Hand-over note: horizontal compressed air receiver tank

I visited a group that fits out workshops. Their machines draw air in bursts, and the compressors start too often and send water down the line. They want a floor-standing horizontal receiver between compressor and users, 600 a year.

**Duty**
- The compressor and pipework are rated at 200 psi (13.8 bar), so the tank must be too, to ASME Section VIII, Division 1.
- It must cover 2.5 m³/min of free air beyond the compressor's output for 40 s, while falling from 12 to 8.5 bar.
- The compressor delivers 6 m³/min of free air. If its controls fail, the tank must protect itself.
- Air arrives at up to 50 °C. The tank stands in a damp hall at 5 to 40 °C.

**Space and handling**
- The bay is 2150 mm long, 900 mm wide and 1100 mm high. Everything on the tank must fit, with its moving parts in any position. The customer's pipes don't count.
- Empty mass is at most 300 kg, for their lifting gear.
- The floor is concrete, with drop-in anchors for 5/8 inch bolts.

**Connections**
- The supply pipe comes in at one end and two delivery pipes come from above. All three end in male 2-1/2 NPT threads.
- The line to the oil separator has a male 1/2 NPT end.

**Daily use and upkeep**
- An operator drains the water every day from one long side, with the hand clear of the jet, and reads the pressure from the same side.
- With the tank level, less than 0.1 litre may stay in it after draining.
- People will kick the drain outlet. It must take 200 N along the tank.
- The drain must come apart for service with the tank bolted down.
- The inspector looks inside every year through at least two openings of 2 NPT or larger, without breaking a pipe joint.
- The rating must stay readable on the tank.

## Design

**How much air, and what shape holds it**

The burst sets the volume. 2.5 m³/min for 40 s is 1.67 m³ of free air. Falling from 13.0 to 9.5 bar absolute, the air in the tank cools. If the walls give it no heat, the tank gives up 1 − (9.5/13.0)^(1/1.4), or 20 percent, of its content. Each litre of tank then yields about 2.58 litres of free air, so I need at least 647 litres. I aim well above that.

The bay sets the proportions. A 610 mm tank with a 600 mm bore needs about 2.4 m over the heads for even 647 litres, and the bay has 2.15 m. At 850 mm, the code wall is already 5 mm, and 6 mm plate would keep only 1 mm for rust. I settle on 762 mm outside and a shell 1422 mm long. With dished heads that holds 774 litres.

For the wall I take pressure vessel steel P355 at a design stress of 138 MPa. Without radiography the lengthwise seam would count for 0.7 and need 1.38 × 375 / (138 × 0.7 − 0.6 × 1.38) = 5.4 mm. In 6 mm plate that leaves only 0.6 mm for rust, plate tolerance and thinning in the press. I have the seam spot radiographed, so it counts for 0.85. The code wall is then 1.38 × 375 / (138 × 0.85 − 0.6 × 1.38) = 4.4 mm, and I use 6 mm, which leaves 1.6 mm for the price of the films. Shell and heads then weigh about 225 kg. In 8 mm plate they would weigh about 300 kg and use up the whole allowance before feet and fittings.

**Ends that can only be welded from outside**

A flat end would need about 375 × √(1.24 × 1.38 / 138) = 42 mm of plate, or 145 kg each. A hemisphere carries pressure best, but it needs a draw twice as deep. I choose a 2:1 head: crown radius 675 mm, knuckle radius 127.5 mm, and a 38 mm straight skirt to line up with the shell. It has no seam of its own, but the girth seam isn't radiographed, so the head counts for 0.85 too and needs 1.38 × 750 / (2 × 138 × 0.85 − 0.2 × 1.38) = 4.4 mm. At 1200 heads a year a press tool pays. Each is a disc, cold drawn in one stroke, trimmed, and pierced only after forming, because a hole made first would stretch.

Pressure pushes each head out with π/4 × 750² × 1.38 = 610 kN. The girth seam sees 1.38 × 750 / (4 × 6) = 43 MPa, half the hoop stress. The difficulty is access, since nobody can weld inside a closed tank. A plain butt from outside leaves the root to chance. I put a backing ring behind each seam, 38 mm wide and 3 mm thick, in mild steel S235. It runs 0.1 mm clear of the bore all round and also lines up the head. The head's rim is turned to a lip 1.5 mm thick and 3 mm long. The lip butts on the shell, sets the root width, and melts into the ring.

**Openings**

The shell is laser cut flat with all its openings, rolled, and closed by a submerged arc butt weld from both sides. The seam lies 95 degrees from the top on the back, clear of ports and feet and above the wet bottom.

Cutting NPT threads into loose bosses brings me nothing, so I buy forged half couplings ready tapped. Five take 2-1/2 NPT: three on top, one in each head. The supply uses the front head and the delivery pipes use two top ports. The third top port takes the safety valve through a reducing bush. The rear head's port is plugged. Four 2 NPT ports at 45 degrees either side of the top are plugged too, so the inspector has five openings without touching a pipe.

The coupling replaces the plate that its hole removes. Away from the seam 3.8 mm of wall carries the pressure, so a 73 mm port takes away 73 × 3.8 = 277 mm². The coupling's wall is at least 9.6 mm, and the first 15 mm outside the shell gives back 2 × 15 × 9.6 = 288 mm².

The safety valve is a bought, certified unit set at 200 psi, with no shut-off below it. The compressor's 6 m³/min is 0.12 kg/s. At this pressure air passes an opening at about 3.5 g/s per mm², so 34 mm² is enough. A 12.7 mm seat lifting 3 mm opens 120 mm².

**Getting the water out**

The drain coupling sits on the lowest line and ends flush inside. If it stood only 5 mm proud, it would hold back about 0.6 litre along the shell.

A valve right under the tank would send the operator's arm beneath it. I use an elbow, a 305 mm pipe nipple and a ball valve, which brings the lever out to 328 mm from the centre line. A second elbow turns the jet along the tank. The lever points the other way when shut and swings outward to open.

Straight from that elbow the jet would start 14 mm beside the open lever. A 127 mm nipple and a coupling carry the mouth on along the tank, to 163 mm from the lever's edge. A gloved hand is about 130 mm across the thumb, so it stays 33 mm clear even if all of it lies on that side. The nipple runs parallel to the tank, so a kick along the tank acts no farther out. For service it comes off first, so that the elbow can turn.

This drain sets the ground clearance. The pipe's axis lies 34 mm below the shell. To screw the valve on, its stem sweeps a 37 mm radius. With 70 mm under the shell the axis would be 36 mm up and the stem would hit the floor. I take 76 mm, which puts the axis at 42 mm and leaves 5 mm.

A kick of 200 N at the outlet, 372 mm out, would turn the elbow in its thread. A plate bracket 260 mm out stops that and sees 200 × 372/260 = 286 N. On its centre line it hangs 137 mm from the shell to the pipe's axis, so a 50 × 6 mm section bends at 286 × 137 / 300 = 131 MPa. A U-bolt clamps the pipe in upright slots, because the elbow comes tight at no exact height.

**Standing on the floor**

The water test is the heaviest case: 7.6 kN of water and 2.55 kN of tank, or 2.54 kN a foot when the four share it evenly. Full saddles would hold damp against the shell. I use four feet, each a 203 mm wide strap of 6 mm S235 bent into a slanted channel. Both ends are welded to the shell, which closes the section. Even if the inner leg carried a foot's whole load from the heel, the stress would be 2540 × 89 / 1218 = 186 MPa, against a yield of 235 MPa. On an uneven floor two feet can carry everything, and that sum doubles to 372 MPa. Shims under any loose foot, not in the model yet, must prevent that.

The 36 × 22 mm anchor slot lies inside the channel, where the outer leg leans over it. The floor is marked through the slots and drilled with the tank moved aside. A ratchet then turns a short bolt from the channel's open end.

**Plate and gauge**

The gauge and nameplate sit 70 degrees from the top on the drain side. The stainless plate is riveted to a small welded bracket, so no rivet pierces the pressure wall. It is stamped "200 psi (13.8 bar)" in letters 8 mm high. At 5.5 mm each, the 18 characters take 99 of the 106 mm between the rivet heads. Below them stands the ASME mark with U, W and RT 4, for a welded tank with only some of its seams radiographed. The maker, serial number, year and temperature limits follow, in 4 mm letters. The gauge reads to 400 psi, so the rating lies at half scale.

**Building order**

Roll and weld the shell, have its seam spot radiographed, then weld in its couplings inside and out while it is open. Spring the rings into the ends, split at the top, and weld the splits shut. Weld the couplings into the heads, push the heads over the rings and weld the girth seams. Add feet and brackets. Test with water at 17.9 bar, dry, mask the threads and paint. Then rivet on the stamped plate, screw in the fittings with PTFE tape, and fit the drain last, with the tank standing.

**Check against the brief**

- Rating 13.8 bar: met by calculation, 4.4 mm needed and 6 mm fitted, as long as drawing leaves 4.4 mm in the heads. The water test must confirm it. The ASME mark stays open until an authorized inspector accepts the tank. I estimate 160 MPa in the shell beside a foot, and that is still to be tested.
- Burst of 40 s: met, about 48 s with no heat from the walls, or 43 s if the air starts at 50 °C and free air counts at 20 °C.
- Overpressure: the opening is large enough on paper. The valve's certified capacity is to be confirmed.
- Air at 50 °C: met. The gauge sets the limit at 60 °C.
- Damp hall at 5 to 40 °C: the temperatures are met, above freezing and below 60 °C. Paint, zinc and brass guard the outside, but the paint system must still be chosen for the damp.
- Bay: met. Length is 1951 of 2150 mm over the rear plug, width 810 of 900 mm with the drain lever open, height 976 of 1100 mm with the safety valve lifted.
- Mass: met, 260 of 300 kg.
- Pipes and anchors: met, with three open 2-1/2 NPT ports, a 1/2 NPT outlet and slots for 5/8 inch bolts.
- Draining and reading from one side: met. Hand clear of the jet: met, with the separator line on or off. The jet starts 163 mm from the open lever and runs away from it, and a gloved hand takes about 130 mm.
- Water left: met by estimate if the shell is true. Each ring holds a film of up to 3.1 mm in its head, under 20 ml in all, of 100 allowed. If welding lifts the drain's rim 2 mm, some 140 ml more stays, so its height must be measured on the first tank and the jig corrected.
- Kick of 200 N: met, 131 MPa against a yield of 235 MPa.
- Drain service in place: met as drawn, with only 5 mm between stem and floor, but not surely if the elbow comes tight at the low end of the bracket's slots. That leaves about 1 mm, which a hump in the concrete can take up. The feet must be made taller before release, and the bay has 124 mm to spare.
- Inspection: met, five plugged openings.
- Readable rating: met, stamped 8 mm high in an unpainted stainless plate.

The weak spots are mine. The inside is bare steel in wet air, and only 1.6 mm of wall is left for rust, plate tolerance and thinning in the press. Daily draining and the yearly inspection matter for that reason. Each year the inspector must also measure the wall along the bottom by ultrasound, and retire the tank at 4.4 mm. The gauge has no cock, so changing it means letting the pressure off.

design.py (build123d, millimetres) builds the pieces and their assembly, and ends with product, the parts list, where each made piece names the folder of its shop programs. Its other words: bodies: what moves as one, the first standing still; joins: how the copies of a body hold; joints: a tree, each at 0 in the pose drawn; holds_by: the pair that keeps a setting, or hand, or load; stops: copies that meet at the end of a range; order: each copy with the way it comes from, and how far; show: about six seconds of the product at work; set: formed after fitting; carries: the load of its use; yearly: how many are made in a year; spec: the ratings, loads, sizes and flows of such a product; fills: oil, gas, sand, potting or vacuum in a vessel, not drawn.

FILE: design.py
"""Horizontal compressed air receiver, 200 US gallons, 200 psi. The tank's axis runs along Y."""
from collections import namedtuple
from math import asin, cos, degrees, radians, sin, sqrt, tan

from build123d import *


# Vessel
DIAMETER = 762
SHELL_LENGTH = 1422
WALL = 6  # shell and heads
FLOOR_GAP = 76  # room to screw the drain on and off
SEAM_ANGLE = -95  # all angles round the tank count from the top, toward +X
SEAM_GAP = 1  # root gap of the lengthwise seam, a square butt that is submerged arc welded from both sides and spot radiographed
SKIRT = 38  # straight part of a head
ROOT, LIP, BEVEL = 3, 1.5, 3  # groove of the girth weld: a thin lip on the head's rim sets the root's width, and melts into the ring
LEAD_IN = 0.5  # takes the head over the ring
R_OUT = DIAMETER / 2
R_IN, R_MID = R_OUT - WALL, R_OUT - WALL / 2
CROWN, KNUCKLE = 0.9 * 2 * R_IN, 0.17 * 2 * R_IN  # inside radii of an ASME 2:1 head
CROWN_ANGLE = degrees(asin((R_IN - KNUCKLE) / (CROWN - KNUCKLE)))
CROWN_CENTRE = SKIRT - (CROWN - KNUCKLE) * cos(radians(CROWN_ANGLE))  # from the head's rim
AXIS_HEIGHT = FLOOR_GAP + R_OUT
RING_WIDTH, RING_WALL, RING_PLAY = 38, 3, 0.1  # backing ring of the girth welds
RING_SPLIT = 1.5  # lies at the top, and is butt welded shut once the ring is sprung into the shell

# Pipe threads, NPT to ASME B1.20.1: major diameter at the port's face, pitch, depth screwed in
PipeThread = namedtuple("PipeThread", "d pitch depth")
NPT = {
    "2-1/2": PipeThread(72.7, 3.175, 24),
    "2": PipeThread(60.1, 2.209, 19),
    "1/2": PipeThread(21.2, 1.814, 13),
    "1/4": PipeThread(13.6, 1.411, 10),
}
TAPER = 1 / 16  # on the diameter, in ports and on fittings

# Bosses by thread: forged half couplings, ASME B16.11 class 3000, set through the wall; diameter, length, height above the wall
Boss = namedtuple("Boss", "d length height")
BOSS = {
    "2-1/2": Boss(92, 46, 22),
    "2": Boss(76, 43, 16),
    "1/2": Boss(28, 24, 24 - WALL),  # the drain ends flush inside
    "1/4": Boss(19, 17.5, 10),  # for the gauge
}
BOSS_CHAMFER, BEAD = 1.5, 6  # the leg of the fillet weld round a boss
OPENING = {size: boss.d + 1.6 for size, boss in BOSS.items()}  # cut in the plate

# Ports in the shell: angle, place along the axis
PORT_PITCH, SIDE_ANGLE = 559, 45
GAUGE_ANGLE = 70  # gauge and nameplate
TOP_PORTS = [(0, y) for y in (-PORT_PITCH, 0, PORT_PITCH)]
SIDE_PORTS = [(a, y) for a in (-SIDE_ANGLE, SIDE_ANGLE) for y in (-PORT_PITCH, PORT_PITCH)]
DRAIN_PORT, GAUGE_PORT = (180, 0), (GAUGE_ANGLE, 0)
PORTS = {"2-1/2": TOP_PORTS, "2": SIDE_PORTS, "1/2": [DRAIN_PORT], "1/4": [GAUGE_PORT]}

# Feet
FOOT_WIDTH, FOOT_PITCH, FOOT_WALL, FOOT_RADIUS = 203, 1080, 6, 8
TOE, HEEL = 363, 254  # the sole's corners, from the tank's middle
OUTER_ANGLE, INNER_ANGLE = 63, 55  # of the legs, to the floor
ANCHOR_X, ANCHOR_SLOT = 298, (36, 22)  # for a short 5/8 in bolt in a drop-in anchor, turned by ratchet from the foot's open end

# Nameplate on its bracket
PLATE_SIZE, PLATE_WALL, PLATE_CORNER, PLATE_Y = (76, 127), 0.8, 3, -280
BRACKET_SIZE, BRACKET_WALL, BRACKET_RADIUS, BRACKET_HEIGHT = (102, 140), 2.5, 2.5, 20
RIVET_PITCH, RIVET_HOLE, PLATE_HOLE = (62, 113), 3.4, 3.8

# Drain bracket and its U-bolt
HANGER_X, HANGER_WIDTH, HANGER_WALL, HANGER_TAIL, HANGER_CORNER = 260, 50, 6, 28, 6  # the tail reaches below the pipe's axis
HANGER_SLOT = (13, 7)  # takes up the height at which the elbow comes tight
U_ROD, U_PITCH, U_LEG = 6, 28, 18
NUT_AF, NUT_HEIGHT, NUT_FLANGE, NUT_RIM = 10, 6, 14.2, 1.1

# Bought fittings
PROUD = 3  # thread left showing above a port
SQUARE_PLUG = {"2": (33, 21), "2-1/2": (38, 24)}  # ASME B16.14: the square and its height
SOCKET, SOCKET_DEPTH = 22, 11  # of a flush plug
BUSH_AF, BUSH_HEAD, BUSH_BORE = 76, 14, 52
BUSH_TOP = PROUD + BUSH_HEAD
VALVE_AF, VALVE_HEX, VALVE_D, VALVE_HEIGHT = 25.4, 10, 24, 76
VALVE_BORE, VALVE_SEAT, VALVE_LIFT, VALVE_VENT, VALVE_STEM = 12.7, 16, 3, 9, 5
DISC_D, DISC_HEIGHT, PULL_RING = 16, 8, 16
ELBOW_DROP, ELBOW_REACH, ELBOW_AF, DRAIN_BORE, PORT_DEPTH = 16, 22, 26, 13, 15
PIPE_LENGTH, PIPE_BORE = 305, 13.9  # brings the drain valve out to the side
SPOUT_LENGTH, COUPLING_D, COUPLING_LENGTH = 127, 28, 48  # carry the jet clear of a gloved hand on the open lever
COCK_LENGTH, COCK_AF, COCK_D, COCK_BALL, COCK_STEM, COCK_NECK = 55, 26, 31, 21, 8, 29
LEVER_LENGTH, LEVER_WIDTH, LEVER_WALL = 92, 16, 4
GAUGE_D, GAUGE_NECK, GAUGE_DEPTH, GAUGE_AF, DIAL_SINK = 62, 11, 27.5, 14, 5
GAUGE_SWEEP, GAUGE_BAR, GAUGE_TICKS = 270, 27.6, 17  # 0 to 400 psi
RATED_BAR, LITRES = 13.8, 774  # the vessel bears 204 C; the gauge limits the air to 60 C

UP, DOWN = (Align.CENTER, Align.CENTER, Align.MIN), (Align.CENTER, Align.CENTER, Align.MAX)


def on_shell(angle, y, out=0):
    """A place on the shell's outside, about the tank's middle, with Z pointing outward."""
    return Location((0, y, 0), (0, angle, 0)) * Location((0, 0, R_OUT + out))


def pipe_thread(size, proud=0, deep=None, mode=Mode.ADD):
    """A pipe thread, plain at its major diameter, narrowing from the port's face at z = 0 downward."""
    d, deep = NPT[size].d, deep or NPT[size].depth
    with Locations((0, 0, -deep)):
        Cone((d - TAPER * deep) / 2, (d + TAPER * proud) / 2, deep + proud, align=UP, mode=mode)


def leg_length(corner, angle, side):
    """From a corner of the sole up a leg, to where its nearer face meets the shell."""
    s, c = sin(radians(angle)), cos(radians(angle))
    miss = corner * s - AXIS_HEIGHT * c
    return corner * c + AXIS_HEIGHT * s - sqrt(R_OUT**2 - min(miss**2, (miss + side * FOOT_WALL) ** 2))


OUTER_LEG, INNER_LEG = leg_length(TOE, OUTER_ANGLE, -1), leg_length(HEEL, INNER_ANGLE, 1)
BRACKET_LEG = BRACKET_HEIGHT + R_OUT - sqrt(R_OUT**2 - (BRACKET_SIZE[0] / 2 - BRACKET_WALL) ** 2)
HEAD_HOLE = OPENING["2-1/2"]
HEAD_SEAT = CROWN_CENTRE + sqrt((CROWN + WALL) ** 2 - (HEAD_HOLE / 2) ** 2)  # the outside, at the hole's edge
PIPE_FREE = PIPE_LENGTH - 2 * NPT["1/2"].depth
SPOUT_FREE = SPOUT_LENGTH - 2 * NPT["1/2"].depth
PIPE_HEIGHT = FLOOR_GAP - BOSS["1/2"].height - ELBOW_DROP
HANGER_ARC = (AXIS_HEIGHT - PIPE_HEIGHT, -HANGER_X)  # the tank's axis, seen from the drain bracket
DIAL = GAUGE_NECK + GAUGE_DEPTH - DIAL_SINK


def make_shell():
    with BuildPart() as shell:
        with BuildSketch(Plane.XZ):
            Circle(R_OUT)
            Circle(R_IN, mode=Mode.SUBTRACT)
            with PolarLocations(R_IN, 1, 90 - SEAM_ANGLE):
                Rectangle(4 * WALL, SEAM_GAP, mode=Mode.SUBTRACT)  # lengthwise seam
        extrude(amount=SHELL_LENGTH / 2, both=True)
        for size, ports in PORTS.items():
            r = OPENING[size] / 2
            for port in ports:  # cut round in the flat, an opening narrows inward once rolled
                for out in (-2 * WALL, WALL):
                    with BuildSketch(on_shell(*port, out)):
                        Ellipse((R_OUT + out) * tan(r / R_MID), r)
                loft(mode=Mode.SUBTRACT)
    return shell.part


def head_line(out):
    """The head's meridian from rim to pole, so far outside its inner face."""
    with BuildLine() as meridian:
        Line((R_IN + out, 0), (R_IN + out, SKIRT))
        CenterArc((R_IN - KNUCKLE, SKIRT), KNUCKLE + out, 0, 90 - CROWN_ANGLE)
        CenterArc((0, CROWN_CENTRE), CROWN + out, 90 - CROWN_ANGLE, CROWN_ANGLE)
    return meridian.line


def make_head():
    with BuildPart() as head:
        with BuildSketch(Plane.XZ):
            with BuildLine():
                add([head_line(0), head_line(WALL)])
                Line((R_IN, 0), (R_OUT, 0))
                Line((0, CROWN_CENTRE + CROWN), (0, CROWN_CENTRE + CROWN + WALL))
            make_face()
            Polygon((R_OUT, 0), (R_OUT, ROOT + BEVEL), (R_IN + LIP, ROOT), (R_IN + LIP, 0), align=None, mode=Mode.SUBTRACT)  # weld groove
        revolve(axis=Axis.Z)
        chamfer(head.edges().group_by(Axis.Z)[0].filter_by(GeomType.CIRCLE).sort_by(SortBy.RADIUS)[0], LEAD_IN)
        Hole(HEAD_HOLE / 2)
    return head.part


def make_backing_ring():
    with BuildPart() as ring:
        with BuildSketch():
            Circle(R_IN - RING_PLAY)
            Circle(R_IN - RING_PLAY - RING_WALL, mode=Mode.SUBTRACT)
            with Locations((R_IN, 0)):
                Rectangle(4 * RING_WALL, RING_SPLIT, mode=Mode.SUBTRACT)
        extrude(amount=RING_WIDTH / 2, both=True)
    return ring.part


def make_foot():
    """Drawn where it stands, on the +X side of the tank's middle."""
    toe, heel = Vector(TOE, 0), Vector(HEEL, 0)
    outer_end = toe + Vector(-OUTER_LEG, 0).rotate(Axis.Z, -OUTER_ANGLE)
    inner_end = heel + Vector(-INNER_LEG, 0).rotate(Axis.Z, -INNER_ANGLE)
    with BuildPart() as foot:
        with BuildSketch(Plane.XZ):
            with BuildLine():
                FilletPolyline(inner_end, heel, toe, outer_end, radius=FOOT_RADIUS + FOOT_WALL)
                offset(amount=FOOT_WALL, side=Side.LEFT)
            make_face()
        extrude(amount=FOOT_WIDTH / 2, both=True)
        with BuildSketch(), Locations((ANCHOR_X, 0)):
            SlotOverall(*ANCHOR_SLOT)
        extrude(amount=FOOT_WALL, mode=Mode.SUBTRACT)
    return foot.part


def make_bracket():
    half = BRACKET_SIZE[0] / 2
    with BuildPart() as bracket:
        with BuildSketch(Plane.XZ):
            with BuildLine():
                FilletPolyline((half, -BRACKET_LEG), (half, 0), (-half, 0), (-half, -BRACKET_LEG), radius=BRACKET_RADIUS + BRACKET_WALL)
                offset(amount=BRACKET_WALL, side=Side.LEFT)
            make_face()
        extrude(amount=BRACKET_SIZE[1] / 2, both=True)
        with GridLocations(*RIVET_PITCH, 2, 2):
            Hole(RIVET_HOLE / 2)
    return bracket.part


def make_nameplate():  # its stamped text is not drawn
    with BuildPart() as plate:
        with BuildSketch():
            RectangleRounded(*PLATE_SIZE, PLATE_CORNER)
            with GridLocations(*RIVET_PITCH, 2, 2):
                Circle(PLATE_HOLE / 2, mode=Mode.SUBTRACT)
        extrude(amount=PLATE_WALL)
    return plate.part


def make_drain_bracket():  # X points up and Y away from the tank's middle; the pipe lies on its underside, along Y
    with BuildPart() as bracket:
        with BuildSketch():
            with Locations((-HANGER_TAIL, 0)):
                RectangleRounded(R_OUT, HANGER_WIDTH, HANGER_CORNER, align=(Align.MIN, Align.CENTER))
            with Locations(HANGER_ARC):
                Circle(R_OUT, mode=Mode.SUBTRACT)
            with GridLocations(U_PITCH, 0, 2, 1):
                SlotOverall(*HANGER_SLOT, mode=Mode.SUBTRACT)
        extrude(amount=HANGER_WALL)
    return bracket.part


# Bought parts. A fitting's origin lies in the face of the port that it is screwed into.
def make_boss(size):
    """A half coupling; the wall's outside lies at z = 0."""
    d, length, height = BOSS[size]
    with BuildPart() as boss:
        with Locations((0, 0, height)):
            Cylinder(d / 2, length, align=DOWN)
        chamfer(boss.edges().group_by(Axis.Z)[-1], BOSS_CHAMFER)
        Cone(d / 2 + BEAD, d / 2, BEAD, align=UP)  # its outer fillet weld, drawn level where the bead follows the plate
        with Locations((0, 0, height)):
            pipe_thread(size, deep=length, mode=Mode.SUBTRACT)  # NPT port, ASME B1.20.1
    return boss.part


def make_rivet():  # 3.2 x 8 blind rivet as set
    grip = PLATE_WALL + BRACKET_WALL
    with BuildPart() as rivet:
        Cone(3.35, 1.6, 1.2, align=UP)
        Cylinder(1.6, grip, align=DOWN)
        with Locations((0, 0, -grip)):
            Cone(1.7, 2.3, 3.2, align=DOWN)
        Hole(1)
    return rivet.part


def make_square_plug(size):
    square, height = SQUARE_PLUG[size]
    with BuildPart() as plug:
        with Locations((0, 0, PROUD)):
            Box(square, square, height, align=UP)
        fillet(plug.edges() - plug.edges().group_by(Axis.Z)[0], 2)
        pipe_thread(size, PROUD)
    return plug.part


def make_flush_plug():  # 2 NPT, with a square socket
    with BuildPart() as plug:
        pipe_thread("2", PROUD)
        with Locations((0, 0, PROUD)):
            Box(SOCKET, SOCKET, SOCKET_DEPTH, align=DOWN, mode=Mode.SUBTRACT)
    return plug.part


def make_valve_bush():
    with BuildPart() as bush:
        with BuildSketch(Plane.XY.offset(PROUD)):
            RegularPolygon(BUSH_AF / 2, 6, major_radius=False)
        extrude(amount=BUSH_HEAD)
        chamfer(bush.edges().group_by(Axis.Z)[-1], 1.5)
        pipe_thread("2-1/2", PROUD)
        with Locations((0, 0, BUSH_TOP)):
            pipe_thread("1/2", deep=BUSH_TOP, mode=Mode.SUBTRACT)
        Cylinder(BUSH_BORE / 2, NPT["2-1/2"].depth, align=DOWN, mode=Mode.SUBTRACT)
    return bush.part


def make_safety_valve_body():  # its spring and adjuster are sealed inside
    with BuildPart() as body:
        with Locations((0, 0, PROUD)):
            Cylinder(VALVE_D / 2, VALVE_HEIGHT - PROUD, align=UP)
        chamfer(body.edges().group_by(Axis.Z)[-1], 3)
        with BuildSketch(Plane.XY.offset(PROUD)):
            RegularPolygon(VALVE_AF / 2, 6, major_radius=False)
        extrude(amount=VALVE_HEX)
        pipe_thread("1/2", PROUD)
        with Locations((0, 0, VALVE_SEAT)):
            Cylinder(VALVE_BORE / 2, 2 * VALVE_SEAT, align=DOWN, mode=Mode.SUBTRACT)
            Cylinder(DISC_D / 2 + 1.5, DISC_HEIGHT + VALVE_LIFT, align=UP, mode=Mode.SUBTRACT)  # the disc's chamber; its roof limits the lift
        with Locations((0, 0, VALVE_SEAT + 5)), PolarLocations(VALVE_D / 2, 4, 45), Locations(Rotation(0, 90, 0)):
            Hole(VALVE_VENT / 2, VALVE_D / 4)
        Hole(VALVE_STEM / 2 + 0.1)
    return body.part


def make_safety_valve_stem():  # disc, stem and test ring
    with BuildPart() as stem:
        with Locations((0, 0, VALVE_SEAT)):
            Cylinder(DISC_D / 2, DISC_HEIGHT, align=UP)
            Cylinder(VALVE_STEM / 2, VALVE_HEIGHT - VALVE_SEAT + 6, align=UP)
        with Locations(Location((0, 0, VALVE_HEIGHT + 3 + PULL_RING / 2), (90, 0, 0))):
            Torus(PULL_RING / 2, 1)
    return stem.part


def make_drain_elbow():
    with BuildPart() as elbow:
        with Locations((-ELBOW_AF / 2, 0, ELBOW_DROP)):
            Box(ELBOW_AF / 2 + ELBOW_REACH, ELBOW_AF, ELBOW_AF, align=(Align.MIN, Align.CENTER, Align.CENTER))
        chamfer(elbow.edges().filter_by(Axis.X), 2)
        pipe_thread("1/2", ELBOW_DROP - ELBOW_AF / 2)
        with Locations((0, 0, ELBOW_DROP + DRAIN_BORE / 2)):
            Cylinder(DRAIN_BORE / 2, 3 * ELBOW_DROP, align=DOWN, mode=Mode.SUBTRACT)
        with Locations(Location((ELBOW_REACH, 0, ELBOW_DROP), (0, 90, 0))):
            pipe_thread("1/2", deep=PORT_DEPTH, mode=Mode.SUBTRACT)
            Hole(DRAIN_BORE / 2, ELBOW_REACH)
    return elbow.part


def make_drain_pipe(free=PIPE_FREE):
    with BuildPart() as pipe:
        Cylinder(NPT["1/2"].d / 2, free, align=UP)
        with Locations(Location(), Location((0, 0, free), (180, 0, 0))):
            pipe_thread("1/2")
        Hole(PIPE_BORE / 2)
    return pipe.part


def make_outlet_coupling():  # the outlet pipe enters at z = 0
    with BuildPart() as sleeve:
        Cylinder(COUPLING_D / 2, COUPLING_LENGTH, align=UP)
        with Locations(Location((0, 0, 0), (180, 0, 0)), Location((0, 0, COUPLING_LENGTH))):
            pipe_thread("1/2", deep=PORT_DEPTH, mode=Mode.SUBTRACT)
        Hole(DRAIN_BORE / 2)
    return sleeve.part


def make_u_bolt():  # placed like the drain bracket
    centre = (U_PITCH - U_ROD) / 2 - NPT["1/2"].d  # of the bow, which bears on the pipe
    with BuildPart() as bolt:
        with BuildLine(Plane.XZ):
            Line((U_PITCH / 2, U_LEG), (U_PITCH / 2, centre))
            CenterArc((0, centre), U_PITCH / 2, 0, -180)
            Line((-U_PITCH / 2, centre), (-U_PITCH / 2, U_LEG))
        with BuildSketch(Plane.XY.offset(U_LEG)), Locations((U_PITCH / 2, 0)):
            Circle(U_ROD / 2)
        sweep()
    return bolt.part


def make_flange_nut():
    with BuildPart() as nut:
        with BuildSketch():
            RegularPolygon(NUT_AF / 2, 6, major_radius=False)
        extrude(amount=NUT_HEIGHT)
        Cylinder(NUT_FLANGE / 2, NUT_RIM, align=UP)
        Hole(U_ROD / 2)
    return nut.part


def make_drain_valve_body():  # the pipe's axis is X
    with BuildPart() as body:
        with BuildSketch(Plane.YZ):
            RegularPolygon(COCK_AF / 2, 6, major_radius=False)
        extrude(amount=COCK_LENGTH / 2, both=True)
        Cylinder(COCK_D / 2, COCK_LENGTH / 2, rotation=(0, 90, 0))
        Cylinder(COCK_STEM / 2 + 3.5, COCK_NECK, align=UP)
        with PolarLocations(COCK_LENGTH / 2, 2), Locations(Rotation(0, 90, 0)):
            pipe_thread("1/2", deep=PORT_DEPTH, mode=Mode.SUBTRACT)
        Cylinder(DRAIN_BORE / 2, COCK_LENGTH, rotation=(0, 90, 0), mode=Mode.SUBTRACT)
        Sphere(COCK_BALL / 2 + 0.1, mode=Mode.SUBTRACT)
        Cylinder(COCK_STEM / 2 + 0.1, COCK_NECK, align=UP, mode=Mode.SUBTRACT)
    return body.part


def make_drain_valve_lever():  # ball, stem and lever, drawn shut
    with BuildPart() as lever:
        Sphere(COCK_BALL / 2)
        Cylinder(COCK_STEM / 2, COCK_NECK + 8, align=UP)
        Cylinder(DRAIN_BORE / 2, COCK_BALL, rotation=(90, 0, 0), mode=Mode.SUBTRACT)
        with BuildSketch(Plane.XY.offset(COCK_NECK + 0.5)):
            SlotCenterPoint((0, -LEVER_LENGTH / 2), (0, 0), LEVER_WIDTH)
        extrude(amount=LEVER_WALL)
    return lever.part


def make_gauge_case():
    with BuildPart() as case:
        with Locations((0, 0, GAUGE_NECK)):
            Cylinder(GAUGE_D / 2, GAUGE_DEPTH, align=UP)
            fillet(case.edges().filter_by(GeomType.CIRCLE), 1.5)
            Box(GAUGE_AF, GAUGE_AF, GAUGE_NECK - PROUD, align=DOWN)
        pipe_thread("1/4", PROUD)
        with Locations((0, 0, GAUGE_NECK + GAUGE_DEPTH)):
            Hole(GAUGE_D / 2 - 2.5, DIAL_SINK)
        Cylinder(1.25, NPT["1/4"].depth, align=DOWN, mode=Mode.SUBTRACT)
    return case.part


def make_gauge_dial():  # its top is toward -X
    with BuildPart() as dial:
        with BuildSketch(Plane.XY.offset(DIAL)):
            Circle(GAUGE_D / 2 - 2.6)
            with PolarLocations(GAUGE_D / 2 - 7, GAUGE_TICKS, 180 - GAUGE_SWEEP / 2, GAUGE_SWEEP, endpoint=True):
                Rectangle(4, 0.8, mode=Mode.SUBTRACT)  # a tick every 25 psi
        extrude(amount=0.5)
    return dial.part


def make_gauge_pointer():
    with BuildPart() as pointer:
        with BuildSketch(Plane.XY.offset(DIAL + 0.7)):
            Circle(3)
            with Locations(Rotation(0, 0, 180 + GAUGE_SWEEP / 2)):
                Polygon((-8, -1.5), (22, -0.3), (22, 0.3), (-8, 1.5), align=None)
        extrude(amount=0.5)
    return pointer.part


# Places in the product
TANK = Location((0, 0, AXIS_HEIGHT))
ENDS = [TANK * Rotation(turn, 0, 0) * Location((0, 0, SHELL_LENGTH / 2)) for turn in (90, -90)]  # front, rear
RINGS = [end * Location((0, 0, ROOT / 2), (0, 0, turn)) for end, turn in zip(ENDS, (90, -90))]
SEATS = {size: [TANK * on_shell(*port) for port in ports] for size, ports in PORTS.items()}
SEATS["2-1/2"] += [end * Location((0, 0, HEAD_SEAT)) for end in ENDS]
FACES = {size: [seat * Location((0, 0, BOSS[size].height)) for seat in seats] for size, seats in SEATS.items()}
FEET = [Location((0, y * FOOT_PITCH / 2, 0), (0, 0, turn)) for turn in (180, 0) for y in (-1, 1)]
PLATE = TANK * on_shell(GAUGE_ANGLE, PLATE_Y, BRACKET_HEIGHT)
RIVETS = [PLATE * Location((0, 0, PLATE_WALL)) * hole for hole in GridLocations(*RIVET_PITCH, 2, 2)]
OUTLET, SPARE_OUTLET, VALVE_PORT, INLET, REAR_PORT = FACES["2-1/2"]
SAFETY = VALVE_PORT * Location((0, 0, BUSH_TOP))
GAUGE, DRAIN = FACES["1/4"][0], FACES["1/2"][0]
ELBOW = DRAIN * Rotation(0, 0, 180)
PIPE = ELBOW * Location((ELBOW_REACH, 0, ELBOW_DROP), (0, 90, 0))
COCK = Location(PIPE.position + Vector(PIPE_FREE + COCK_LENGTH / 2, 0, 0))  # the lever opens outward
OUTFALL = COCK * Location((COCK_LENGTH / 2, 0, 0), (0, 90, 90))  # turns the jet along the tank, away from the hand
SPOUT = OUTFALL * Location((ELBOW_REACH, 0, ELBOW_DROP), (0, 90, 0))
SPOUT_END = SPOUT * Location((0, 0, SPOUT_FREE))
MOUTH = SPOUT_END * Location((0, 0, COUPLING_LENGTH))  # takes the line to the oil separator
HANGER = Plane((HANGER_X, NPT["1/2"].d / 2, PIPE_HEIGHT), x_dir=(0, 0, 1), z_dir=(0, 1, 0)).location
NUTS = [HANGER * Location((s * U_PITCH / 2, 0, HANGER_WALL)) for s in (-1, 1)]

if __name__ == "__main__":
    head, ring, foot, rivet = make_head(), make_backing_ring(), make_foot(), make_rivet()
    main_boss, side_boss = make_boss("2-1/2"), make_boss("2")
    side_plug, flush_plug = make_square_plug("2"), make_flush_plug()
    elbow, nut = make_drain_elbow(), make_flange_nut()
    assembly = Compound(children=[
        TANK * make_shell(),  # Shell-1
        *[place * head for place in ENDS],  # Head
        *[place * ring for place in RINGS],  # Backing ring
        *[place * main_boss for place in SEATS["2-1/2"]],  # Main boss
        *[place * side_boss for place in SEATS["2"]],  # Side boss
        SEATS["1/2"][0] * make_boss("1/2"),  # Drain boss-1
        SEATS["1/4"][0] * make_boss("1/4"),  # Gauge boss-1
        *[place * foot for place in FEET],  # Foot
        PLATE * make_bracket(),  # Nameplate bracket-1
        PLATE * make_nameplate(),  # Nameplate-1
        *[place * rivet for place in RIVETS],  # Rivet
        *[place * side_plug for place in FACES["2"][:2]],  # Side plug
        *[place * flush_plug for place in FACES["2"][2:]],  # Flush plug
        REAR_PORT * make_square_plug("2-1/2"),  # End plug-1
        VALVE_PORT * make_valve_bush(),  # Valve bush-1
        SAFETY * make_safety_valve_body(),  # Safety valve body-1
        SAFETY * make_safety_valve_stem(),  # Safety valve stem-1
        *[place * elbow for place in (ELBOW, OUTFALL)],  # Drain elbow
        PIPE * make_drain_pipe(),  # Drain pipe-1
        HANGER * make_drain_bracket(),  # Drain bracket-1
        HANGER * make_u_bolt(),  # U-bolt-1
        *[place * nut for place in NUTS],  # Flange nut
        COCK * make_drain_valve_body(),  # Drain valve body-1
        COCK * make_drain_valve_lever(),  # Drain valve lever-1
        SPOUT * make_drain_pipe(SPOUT_FREE),  # Outlet pipe-1
        SPOUT_END * make_outlet_coupling(),  # Outlet coupling-1
        GAUGE * make_gauge_case(),  # Gauge case-1
        GAUGE * make_gauge_dial(),  # Gauge dial-1
        GAUGE * make_gauge_pointer(),  # Gauge pointer-1
    ])


def point(place, z=0):
    return [round(v, 3) for v in (place * Location((0, 0, z))).position]


def outward(place):
    return [round(v, 5) for v in Plane(place).z_dir]


def thread(size, male, face=(0, 0, 0), way=(0, 0, -1), deep=None):
    d, pitch, depth = NPT[size]
    return {"male": male, "d": d, "pitch": pitch, "taper": "1:16", "from": list(face), "to": list(Vector(face) + Vector(way) * (deep or depth))}


def m6(male, x, start, end):
    return {"male": male, "d": U_ROD, "pitch": 1, "from": [x, 0, start], "to": [x, 0, end]}


def painted(folder, material, **more):
    return {"folder": folder, "material": material, "finish": PAINT, **more}


def fitting(name, material, *threads):
    return {"bought": name, "material": material, "finish": "brass" if material == "brass" else "zinc steel", "threads": list(threads)}


def coupling(size):  # bought taper-tapped; its thread is chased after welding, and it is painted with the vessel
    port = thread(size, False, (0, 0, BOSS[size].height), deep=BOSS[size].length)
    return {**fitting(f"half coupling {size} NPT, ASME B16.11 class 3000, forged SA-105", VESSEL_STEEL, port), "finish": PAINT, "inside": BARE}


def put(copies, place, travel=60):
    return {"put": copies, "from": outward(place), "travel": travel}


VESSEL_STEEL = "pressure vessel steel P355"
PAINT, BARE = "#efeedd paint", "dark steel"
SAFETY_VALVE = "ASME air safety valve 1/2 NPT, set at 200 psi, with test ring"
DRAIN_VALVE = "ball valve 1/2 NPT, female, lever, 30 bar"
PRESSURE_GAUGE = "back-entry pressure gauge 63, 0 to 400 psi, 1/4 NPT"
SHELL_BOSSES = {"Drain boss-1": DRAIN, "Gauge boss-1": GAUGE,
                **{f"Main boss-{n}": place for n, place in enumerate(FACES["2-1/2"][:3], 1)},
                **{f"Side boss-{n}": place for n, place in enumerate(FACES["2"], 1)}}
VESSEL = ["Shell-1", "Head-1", "Head-2"]
FOOT_NAMES = [f"Foot-{n}" for n in (1, 2, 3, 4)]

product = {
    "name": "Horizontal air receiver, 200 gallons, 200 psi",
    "yearly": 600,
    "pieces": {
        "Shell": painted("shell", VESSEL_STEEL, inside=BARE),
        "Head": painted("head", VESSEL_STEEL, inside=BARE),
        "Backing ring": {"folder": "backing_ring", "material": "mild steel S235", "finish": BARE},
        "Main boss": coupling("2-1/2"),
        "Side boss": coupling("2"),
        "Drain boss": coupling("1/2"),
        "Gauge boss": coupling("1/4"),
        "Foot": painted("foot", "mild steel S235"),
        "Nameplate bracket": painted("nameplate_bracket", "mild steel S235"),
        "Nameplate": {"folder": "nameplate", "material": "stainless steel 304", "finish": "stainless steel"},
        "Rivet": {"bought": "blind rivet 3.2 x 8, dome head, stainless", "material": "stainless steel 304", "finish": "stainless steel", "set": True},
        "Side plug": fitting("square head pipe plug 2 NPT, galvanised", "steel", thread("2", True)),
        "Flush plug": fitting("flush socket pipe plug 2 NPT, galvanised", "steel", thread("2", True)),
        "End plug": fitting("square head pipe plug 2-1/2 NPT, galvanised", "steel", thread("2-1/2", True)),
        "Valve bush": fitting("hexagon reducing bush 2-1/2 x 1/2 NPT, galvanised", "steel",
                              thread("2-1/2", True), thread("1/2", False, (0, 0, BUSH_TOP))),
        "Safety valve body": fitting(SAFETY_VALVE, "brass", thread("1/2", True)),
        "Safety valve stem": {"bought": SAFETY_VALVE, "material": "stainless steel 304", "finish": "stainless steel"},  # its ring hangs loose
        "Drain elbow": fitting("street elbow 1/2 NPT", "brass",
                               thread("1/2", True), thread("1/2", False, (ELBOW_REACH, 0, ELBOW_DROP), (-1, 0, 0))),
        "Drain pipe": fitting("pipe nipple 1/2 NPT x 12 in, schedule 80 seamless, galvanised", "steel",
                              thread("1/2", True), thread("1/2", True, (0, 0, PIPE_FREE), (0, 0, 1))),
        "Drain bracket": painted("drain_bracket", "mild steel S235"),
        "U-bolt": fitting("U-bolt M6 for 1/2 in pipe, zinc plated", "steel", *[m6(True, s * U_PITCH / 2, U_LEG, 0) for s in (-1, 1)]),
        "Flange nut": fitting("serrated flange nut M6, class 8, zinc plated, DIN 6923", "steel", m6(False, 0, 0, NUT_HEIGHT)),
        "Drain valve body": fitting(DRAIN_VALVE, "brass", *[thread("1/2", False, (s * COCK_LENGTH / 2, 0, 0), (-s, 0, 0)) for s in (-1, 1)]),
        "Drain valve lever": {"bought": DRAIN_VALVE, "material": "stainless steel 304", "finish": "red plastic"},
        "Outlet pipe": fitting("pipe nipple 1/2 NPT x 5 in, schedule 80 seamless, galvanised", "steel",
                               thread("1/2", True), thread("1/2", True, (0, 0, SPOUT_FREE), (0, 0, 1))),
        "Outlet coupling": fitting("coupling 1/2 NPT, ASME B16.11 class 3000, galvanised", "steel",
                                   thread("1/2", False, (0, 0, COUPLING_LENGTH)), thread("1/2", False, (0, 0, 0), (0, 0, 1))),
        "Gauge case": {**fitting(PRESSURE_GAUGE, "brass", thread("1/4", True)), "finish": "black paint", "grams": 110},
        "Gauge dial": {"bought": PRESSURE_GAUGE, "material": "aluminium", "finish": "white paint"},
        "Gauge pointer": {"bought": PRESSURE_GAUGE, "material": "aluminium", "finish": "black paint"},
    },
    "bodies": {"tank": ["Shell-1"], "disc": ["Safety valve stem-1"], "lever": ["Drain valve lever-1"], "pointer": ["Gauge pointer-1"]},
    "joins": [  # the beads that fill the lengthwise seam, the rings' splits and the girth grooves are not drawn
        *[[f"Head-{n}", "Shell-1", "weld"] for n in (1, 2)],  # submerged arc butt welds, through the lip into the ring
        *[[f"Backing ring-{n}", name, "weld"] for n in (1, 2) for name in ("Shell-1", f"Head-{n}")],  # tacked, then fused by the girth weld
        # MIG fillets; each boss is set square by a jig and welded inside and out, the drain's inner bead is ground flush
        *[[f"Main boss-{n + 3}", f"Head-{n}", "weld"] for n in (1, 2)],
        *[[name, "Shell-1", "weld"] for name in [*SHELL_BOSSES, *FOOT_NAMES, "Nameplate bracket-1", "Drain bracket-1"]],
    ],
    "joints": [
        {"name": "relief", "type": "slide", "on": "tank", "moves": "disc", "at": point(SAFETY, VALVE_SEAT), "axis": [0, 0, 1],
         "range": [0, VALVE_LIFT], "holds_by": "load"},  # air lifts it, the valve's own spring shuts it
        {"name": "drain", "type": "hinge", "on": "tank", "moves": "lever", "at": point(COCK), "axis": [0, 0, 1],
         "range": [0, 90], "holds_by": ["Drain valve lever-1", "Drain valve body-1"]},  # held by its PTFE seats, between its own stops
        {"name": "pressure", "type": "hinge", "on": "tank", "moves": "pointer", "at": point(GAUGE, DIAL),
         "axis": [-v for v in outward(GAUGE)], "range": [0, GAUGE_SWEEP], "holds_by": "load"},
    ],
    "stops": [{"joint": "relief", "at": at, "between": ["Safety valve stem-1", "Safety valve body-1"]} for at in (0, VALVE_LIFT)],
    "order": [
        {"put": ["Shell-1"]},
        *[put([name], place) for name, place in SHELL_BOSSES.items()],
        *[put([f"Backing ring-{n}"], place) for n, place in enumerate(ENDS, 1)],
        *[step for n, place in enumerate(ENDS, 1) for step in (
            {"group": f"end {n}", "steps": [{"put": [f"Head-{n}"]}, put([f"Main boss-{n + 3}"], place)]}, put([f"@end {n}"], place))],
        {"put": FOOT_NAMES, "from": [0, 0, -1], "travel": 200},
        {"put": ["Drain bracket-1"], "from": [0, 0, -1], "travel": 200},
        put(["Nameplate bracket-1"], PLATE),
        put(["Nameplate-1"], PLATE),  # from here on, after the water test and the paint; pipe threads get PTFE tape
        put([f"Rivet-{n}" for n in (1, 2, 3, 4)], PLATE),
        put(["Side plug-1", "Side plug-2"], FACES["2"][0]),
        put(["Flush plug-1", "Flush plug-2"], FACES["2"][2]),
        put(["End plug-1"], REAR_PORT),
        put(["Valve bush-1"], VALVE_PORT),
        put(["Safety valve body-1", "Safety valve stem-1"], SAFETY),
        put(["Gauge case-1", "Gauge dial-1", "Gauge pointer-1"], GAUGE),
        put(["Drain elbow-1"], DRAIN, 15),  # the drain goes on and comes off with the tank standing; the valve is spun with its lever open
        put(["Drain pipe-1"], PIPE),
        {"put": ["U-bolt-1"], "from": [0, -1, 0], "travel": 60},
        put(["Flange nut-1", "Flange nut-2"], HANGER),
        put(["Drain valve body-1", "Drain valve lever-1"], PIPE),
        put(["Drain elbow-2"], OUTFALL),
        put(["Outlet pipe-1"], SPOUT),
        put(["Outlet coupling-1"], SPOUT_END),
    ],
    "show": [
        {"move": {"pressure": GAUGE_SWEEP * RATED_BAR / GAUGE_BAR}, "seconds": 2},
        {"move": {"relief": VALVE_LIFT}, "seconds": 0.5},
        {"move": {"relief": 0, "pressure": 0.9 * GAUGE_SWEEP * RATED_BAR / GAUGE_BAR}, "seconds": 0.8},
        {"move": {"drain": 90}, "seconds": 0.8},
        {"move": {"pressure": 0}, "seconds": 1.4},
        {"move": {"drain": 0}, "seconds": 0.8},
    ],
    "fills": [{"in": "Shell-1", "of": "air", "litres": LITRES}],
    "carries": [{"on": ["Shell-1"], "newtons": 7600}],  # the water of the pressure test, which lies evenly inside shell and heads
    "spec": {
        "size": [795, 1951, 973],
        "grams": 260000,
        "loads": [{"in": name, "bar": RATED_BAR} for name in VESSEL],
        # the three open ports take the user's pipes; the tank holds pressure once all are piped
        "mates": [["Main boss-1", "2-1/2 NPT"], ["Main boss-2", "2-1/2 NPT"], ["Main boss-4", "2-1/2 NPT"], ["Outlet coupling-1", "1/2 NPT"]],
        "flows": [
            *[{"of": "air", "bar": RATED_BAR, "in": point(INLET, -5), "out": point(port, -5), "bore": 60} for port in (OUTLET, SPARE_OUTLET)],
            {"of": "air", "bar": RATED_BAR, "in": point(INLET, -5), "out": point(MOUTH, -5),
             "open": {"drain": 90}, "shut": {"drain": 0}, "bore": 12},  # the air drives the condensate out before it
        ],
    },
}
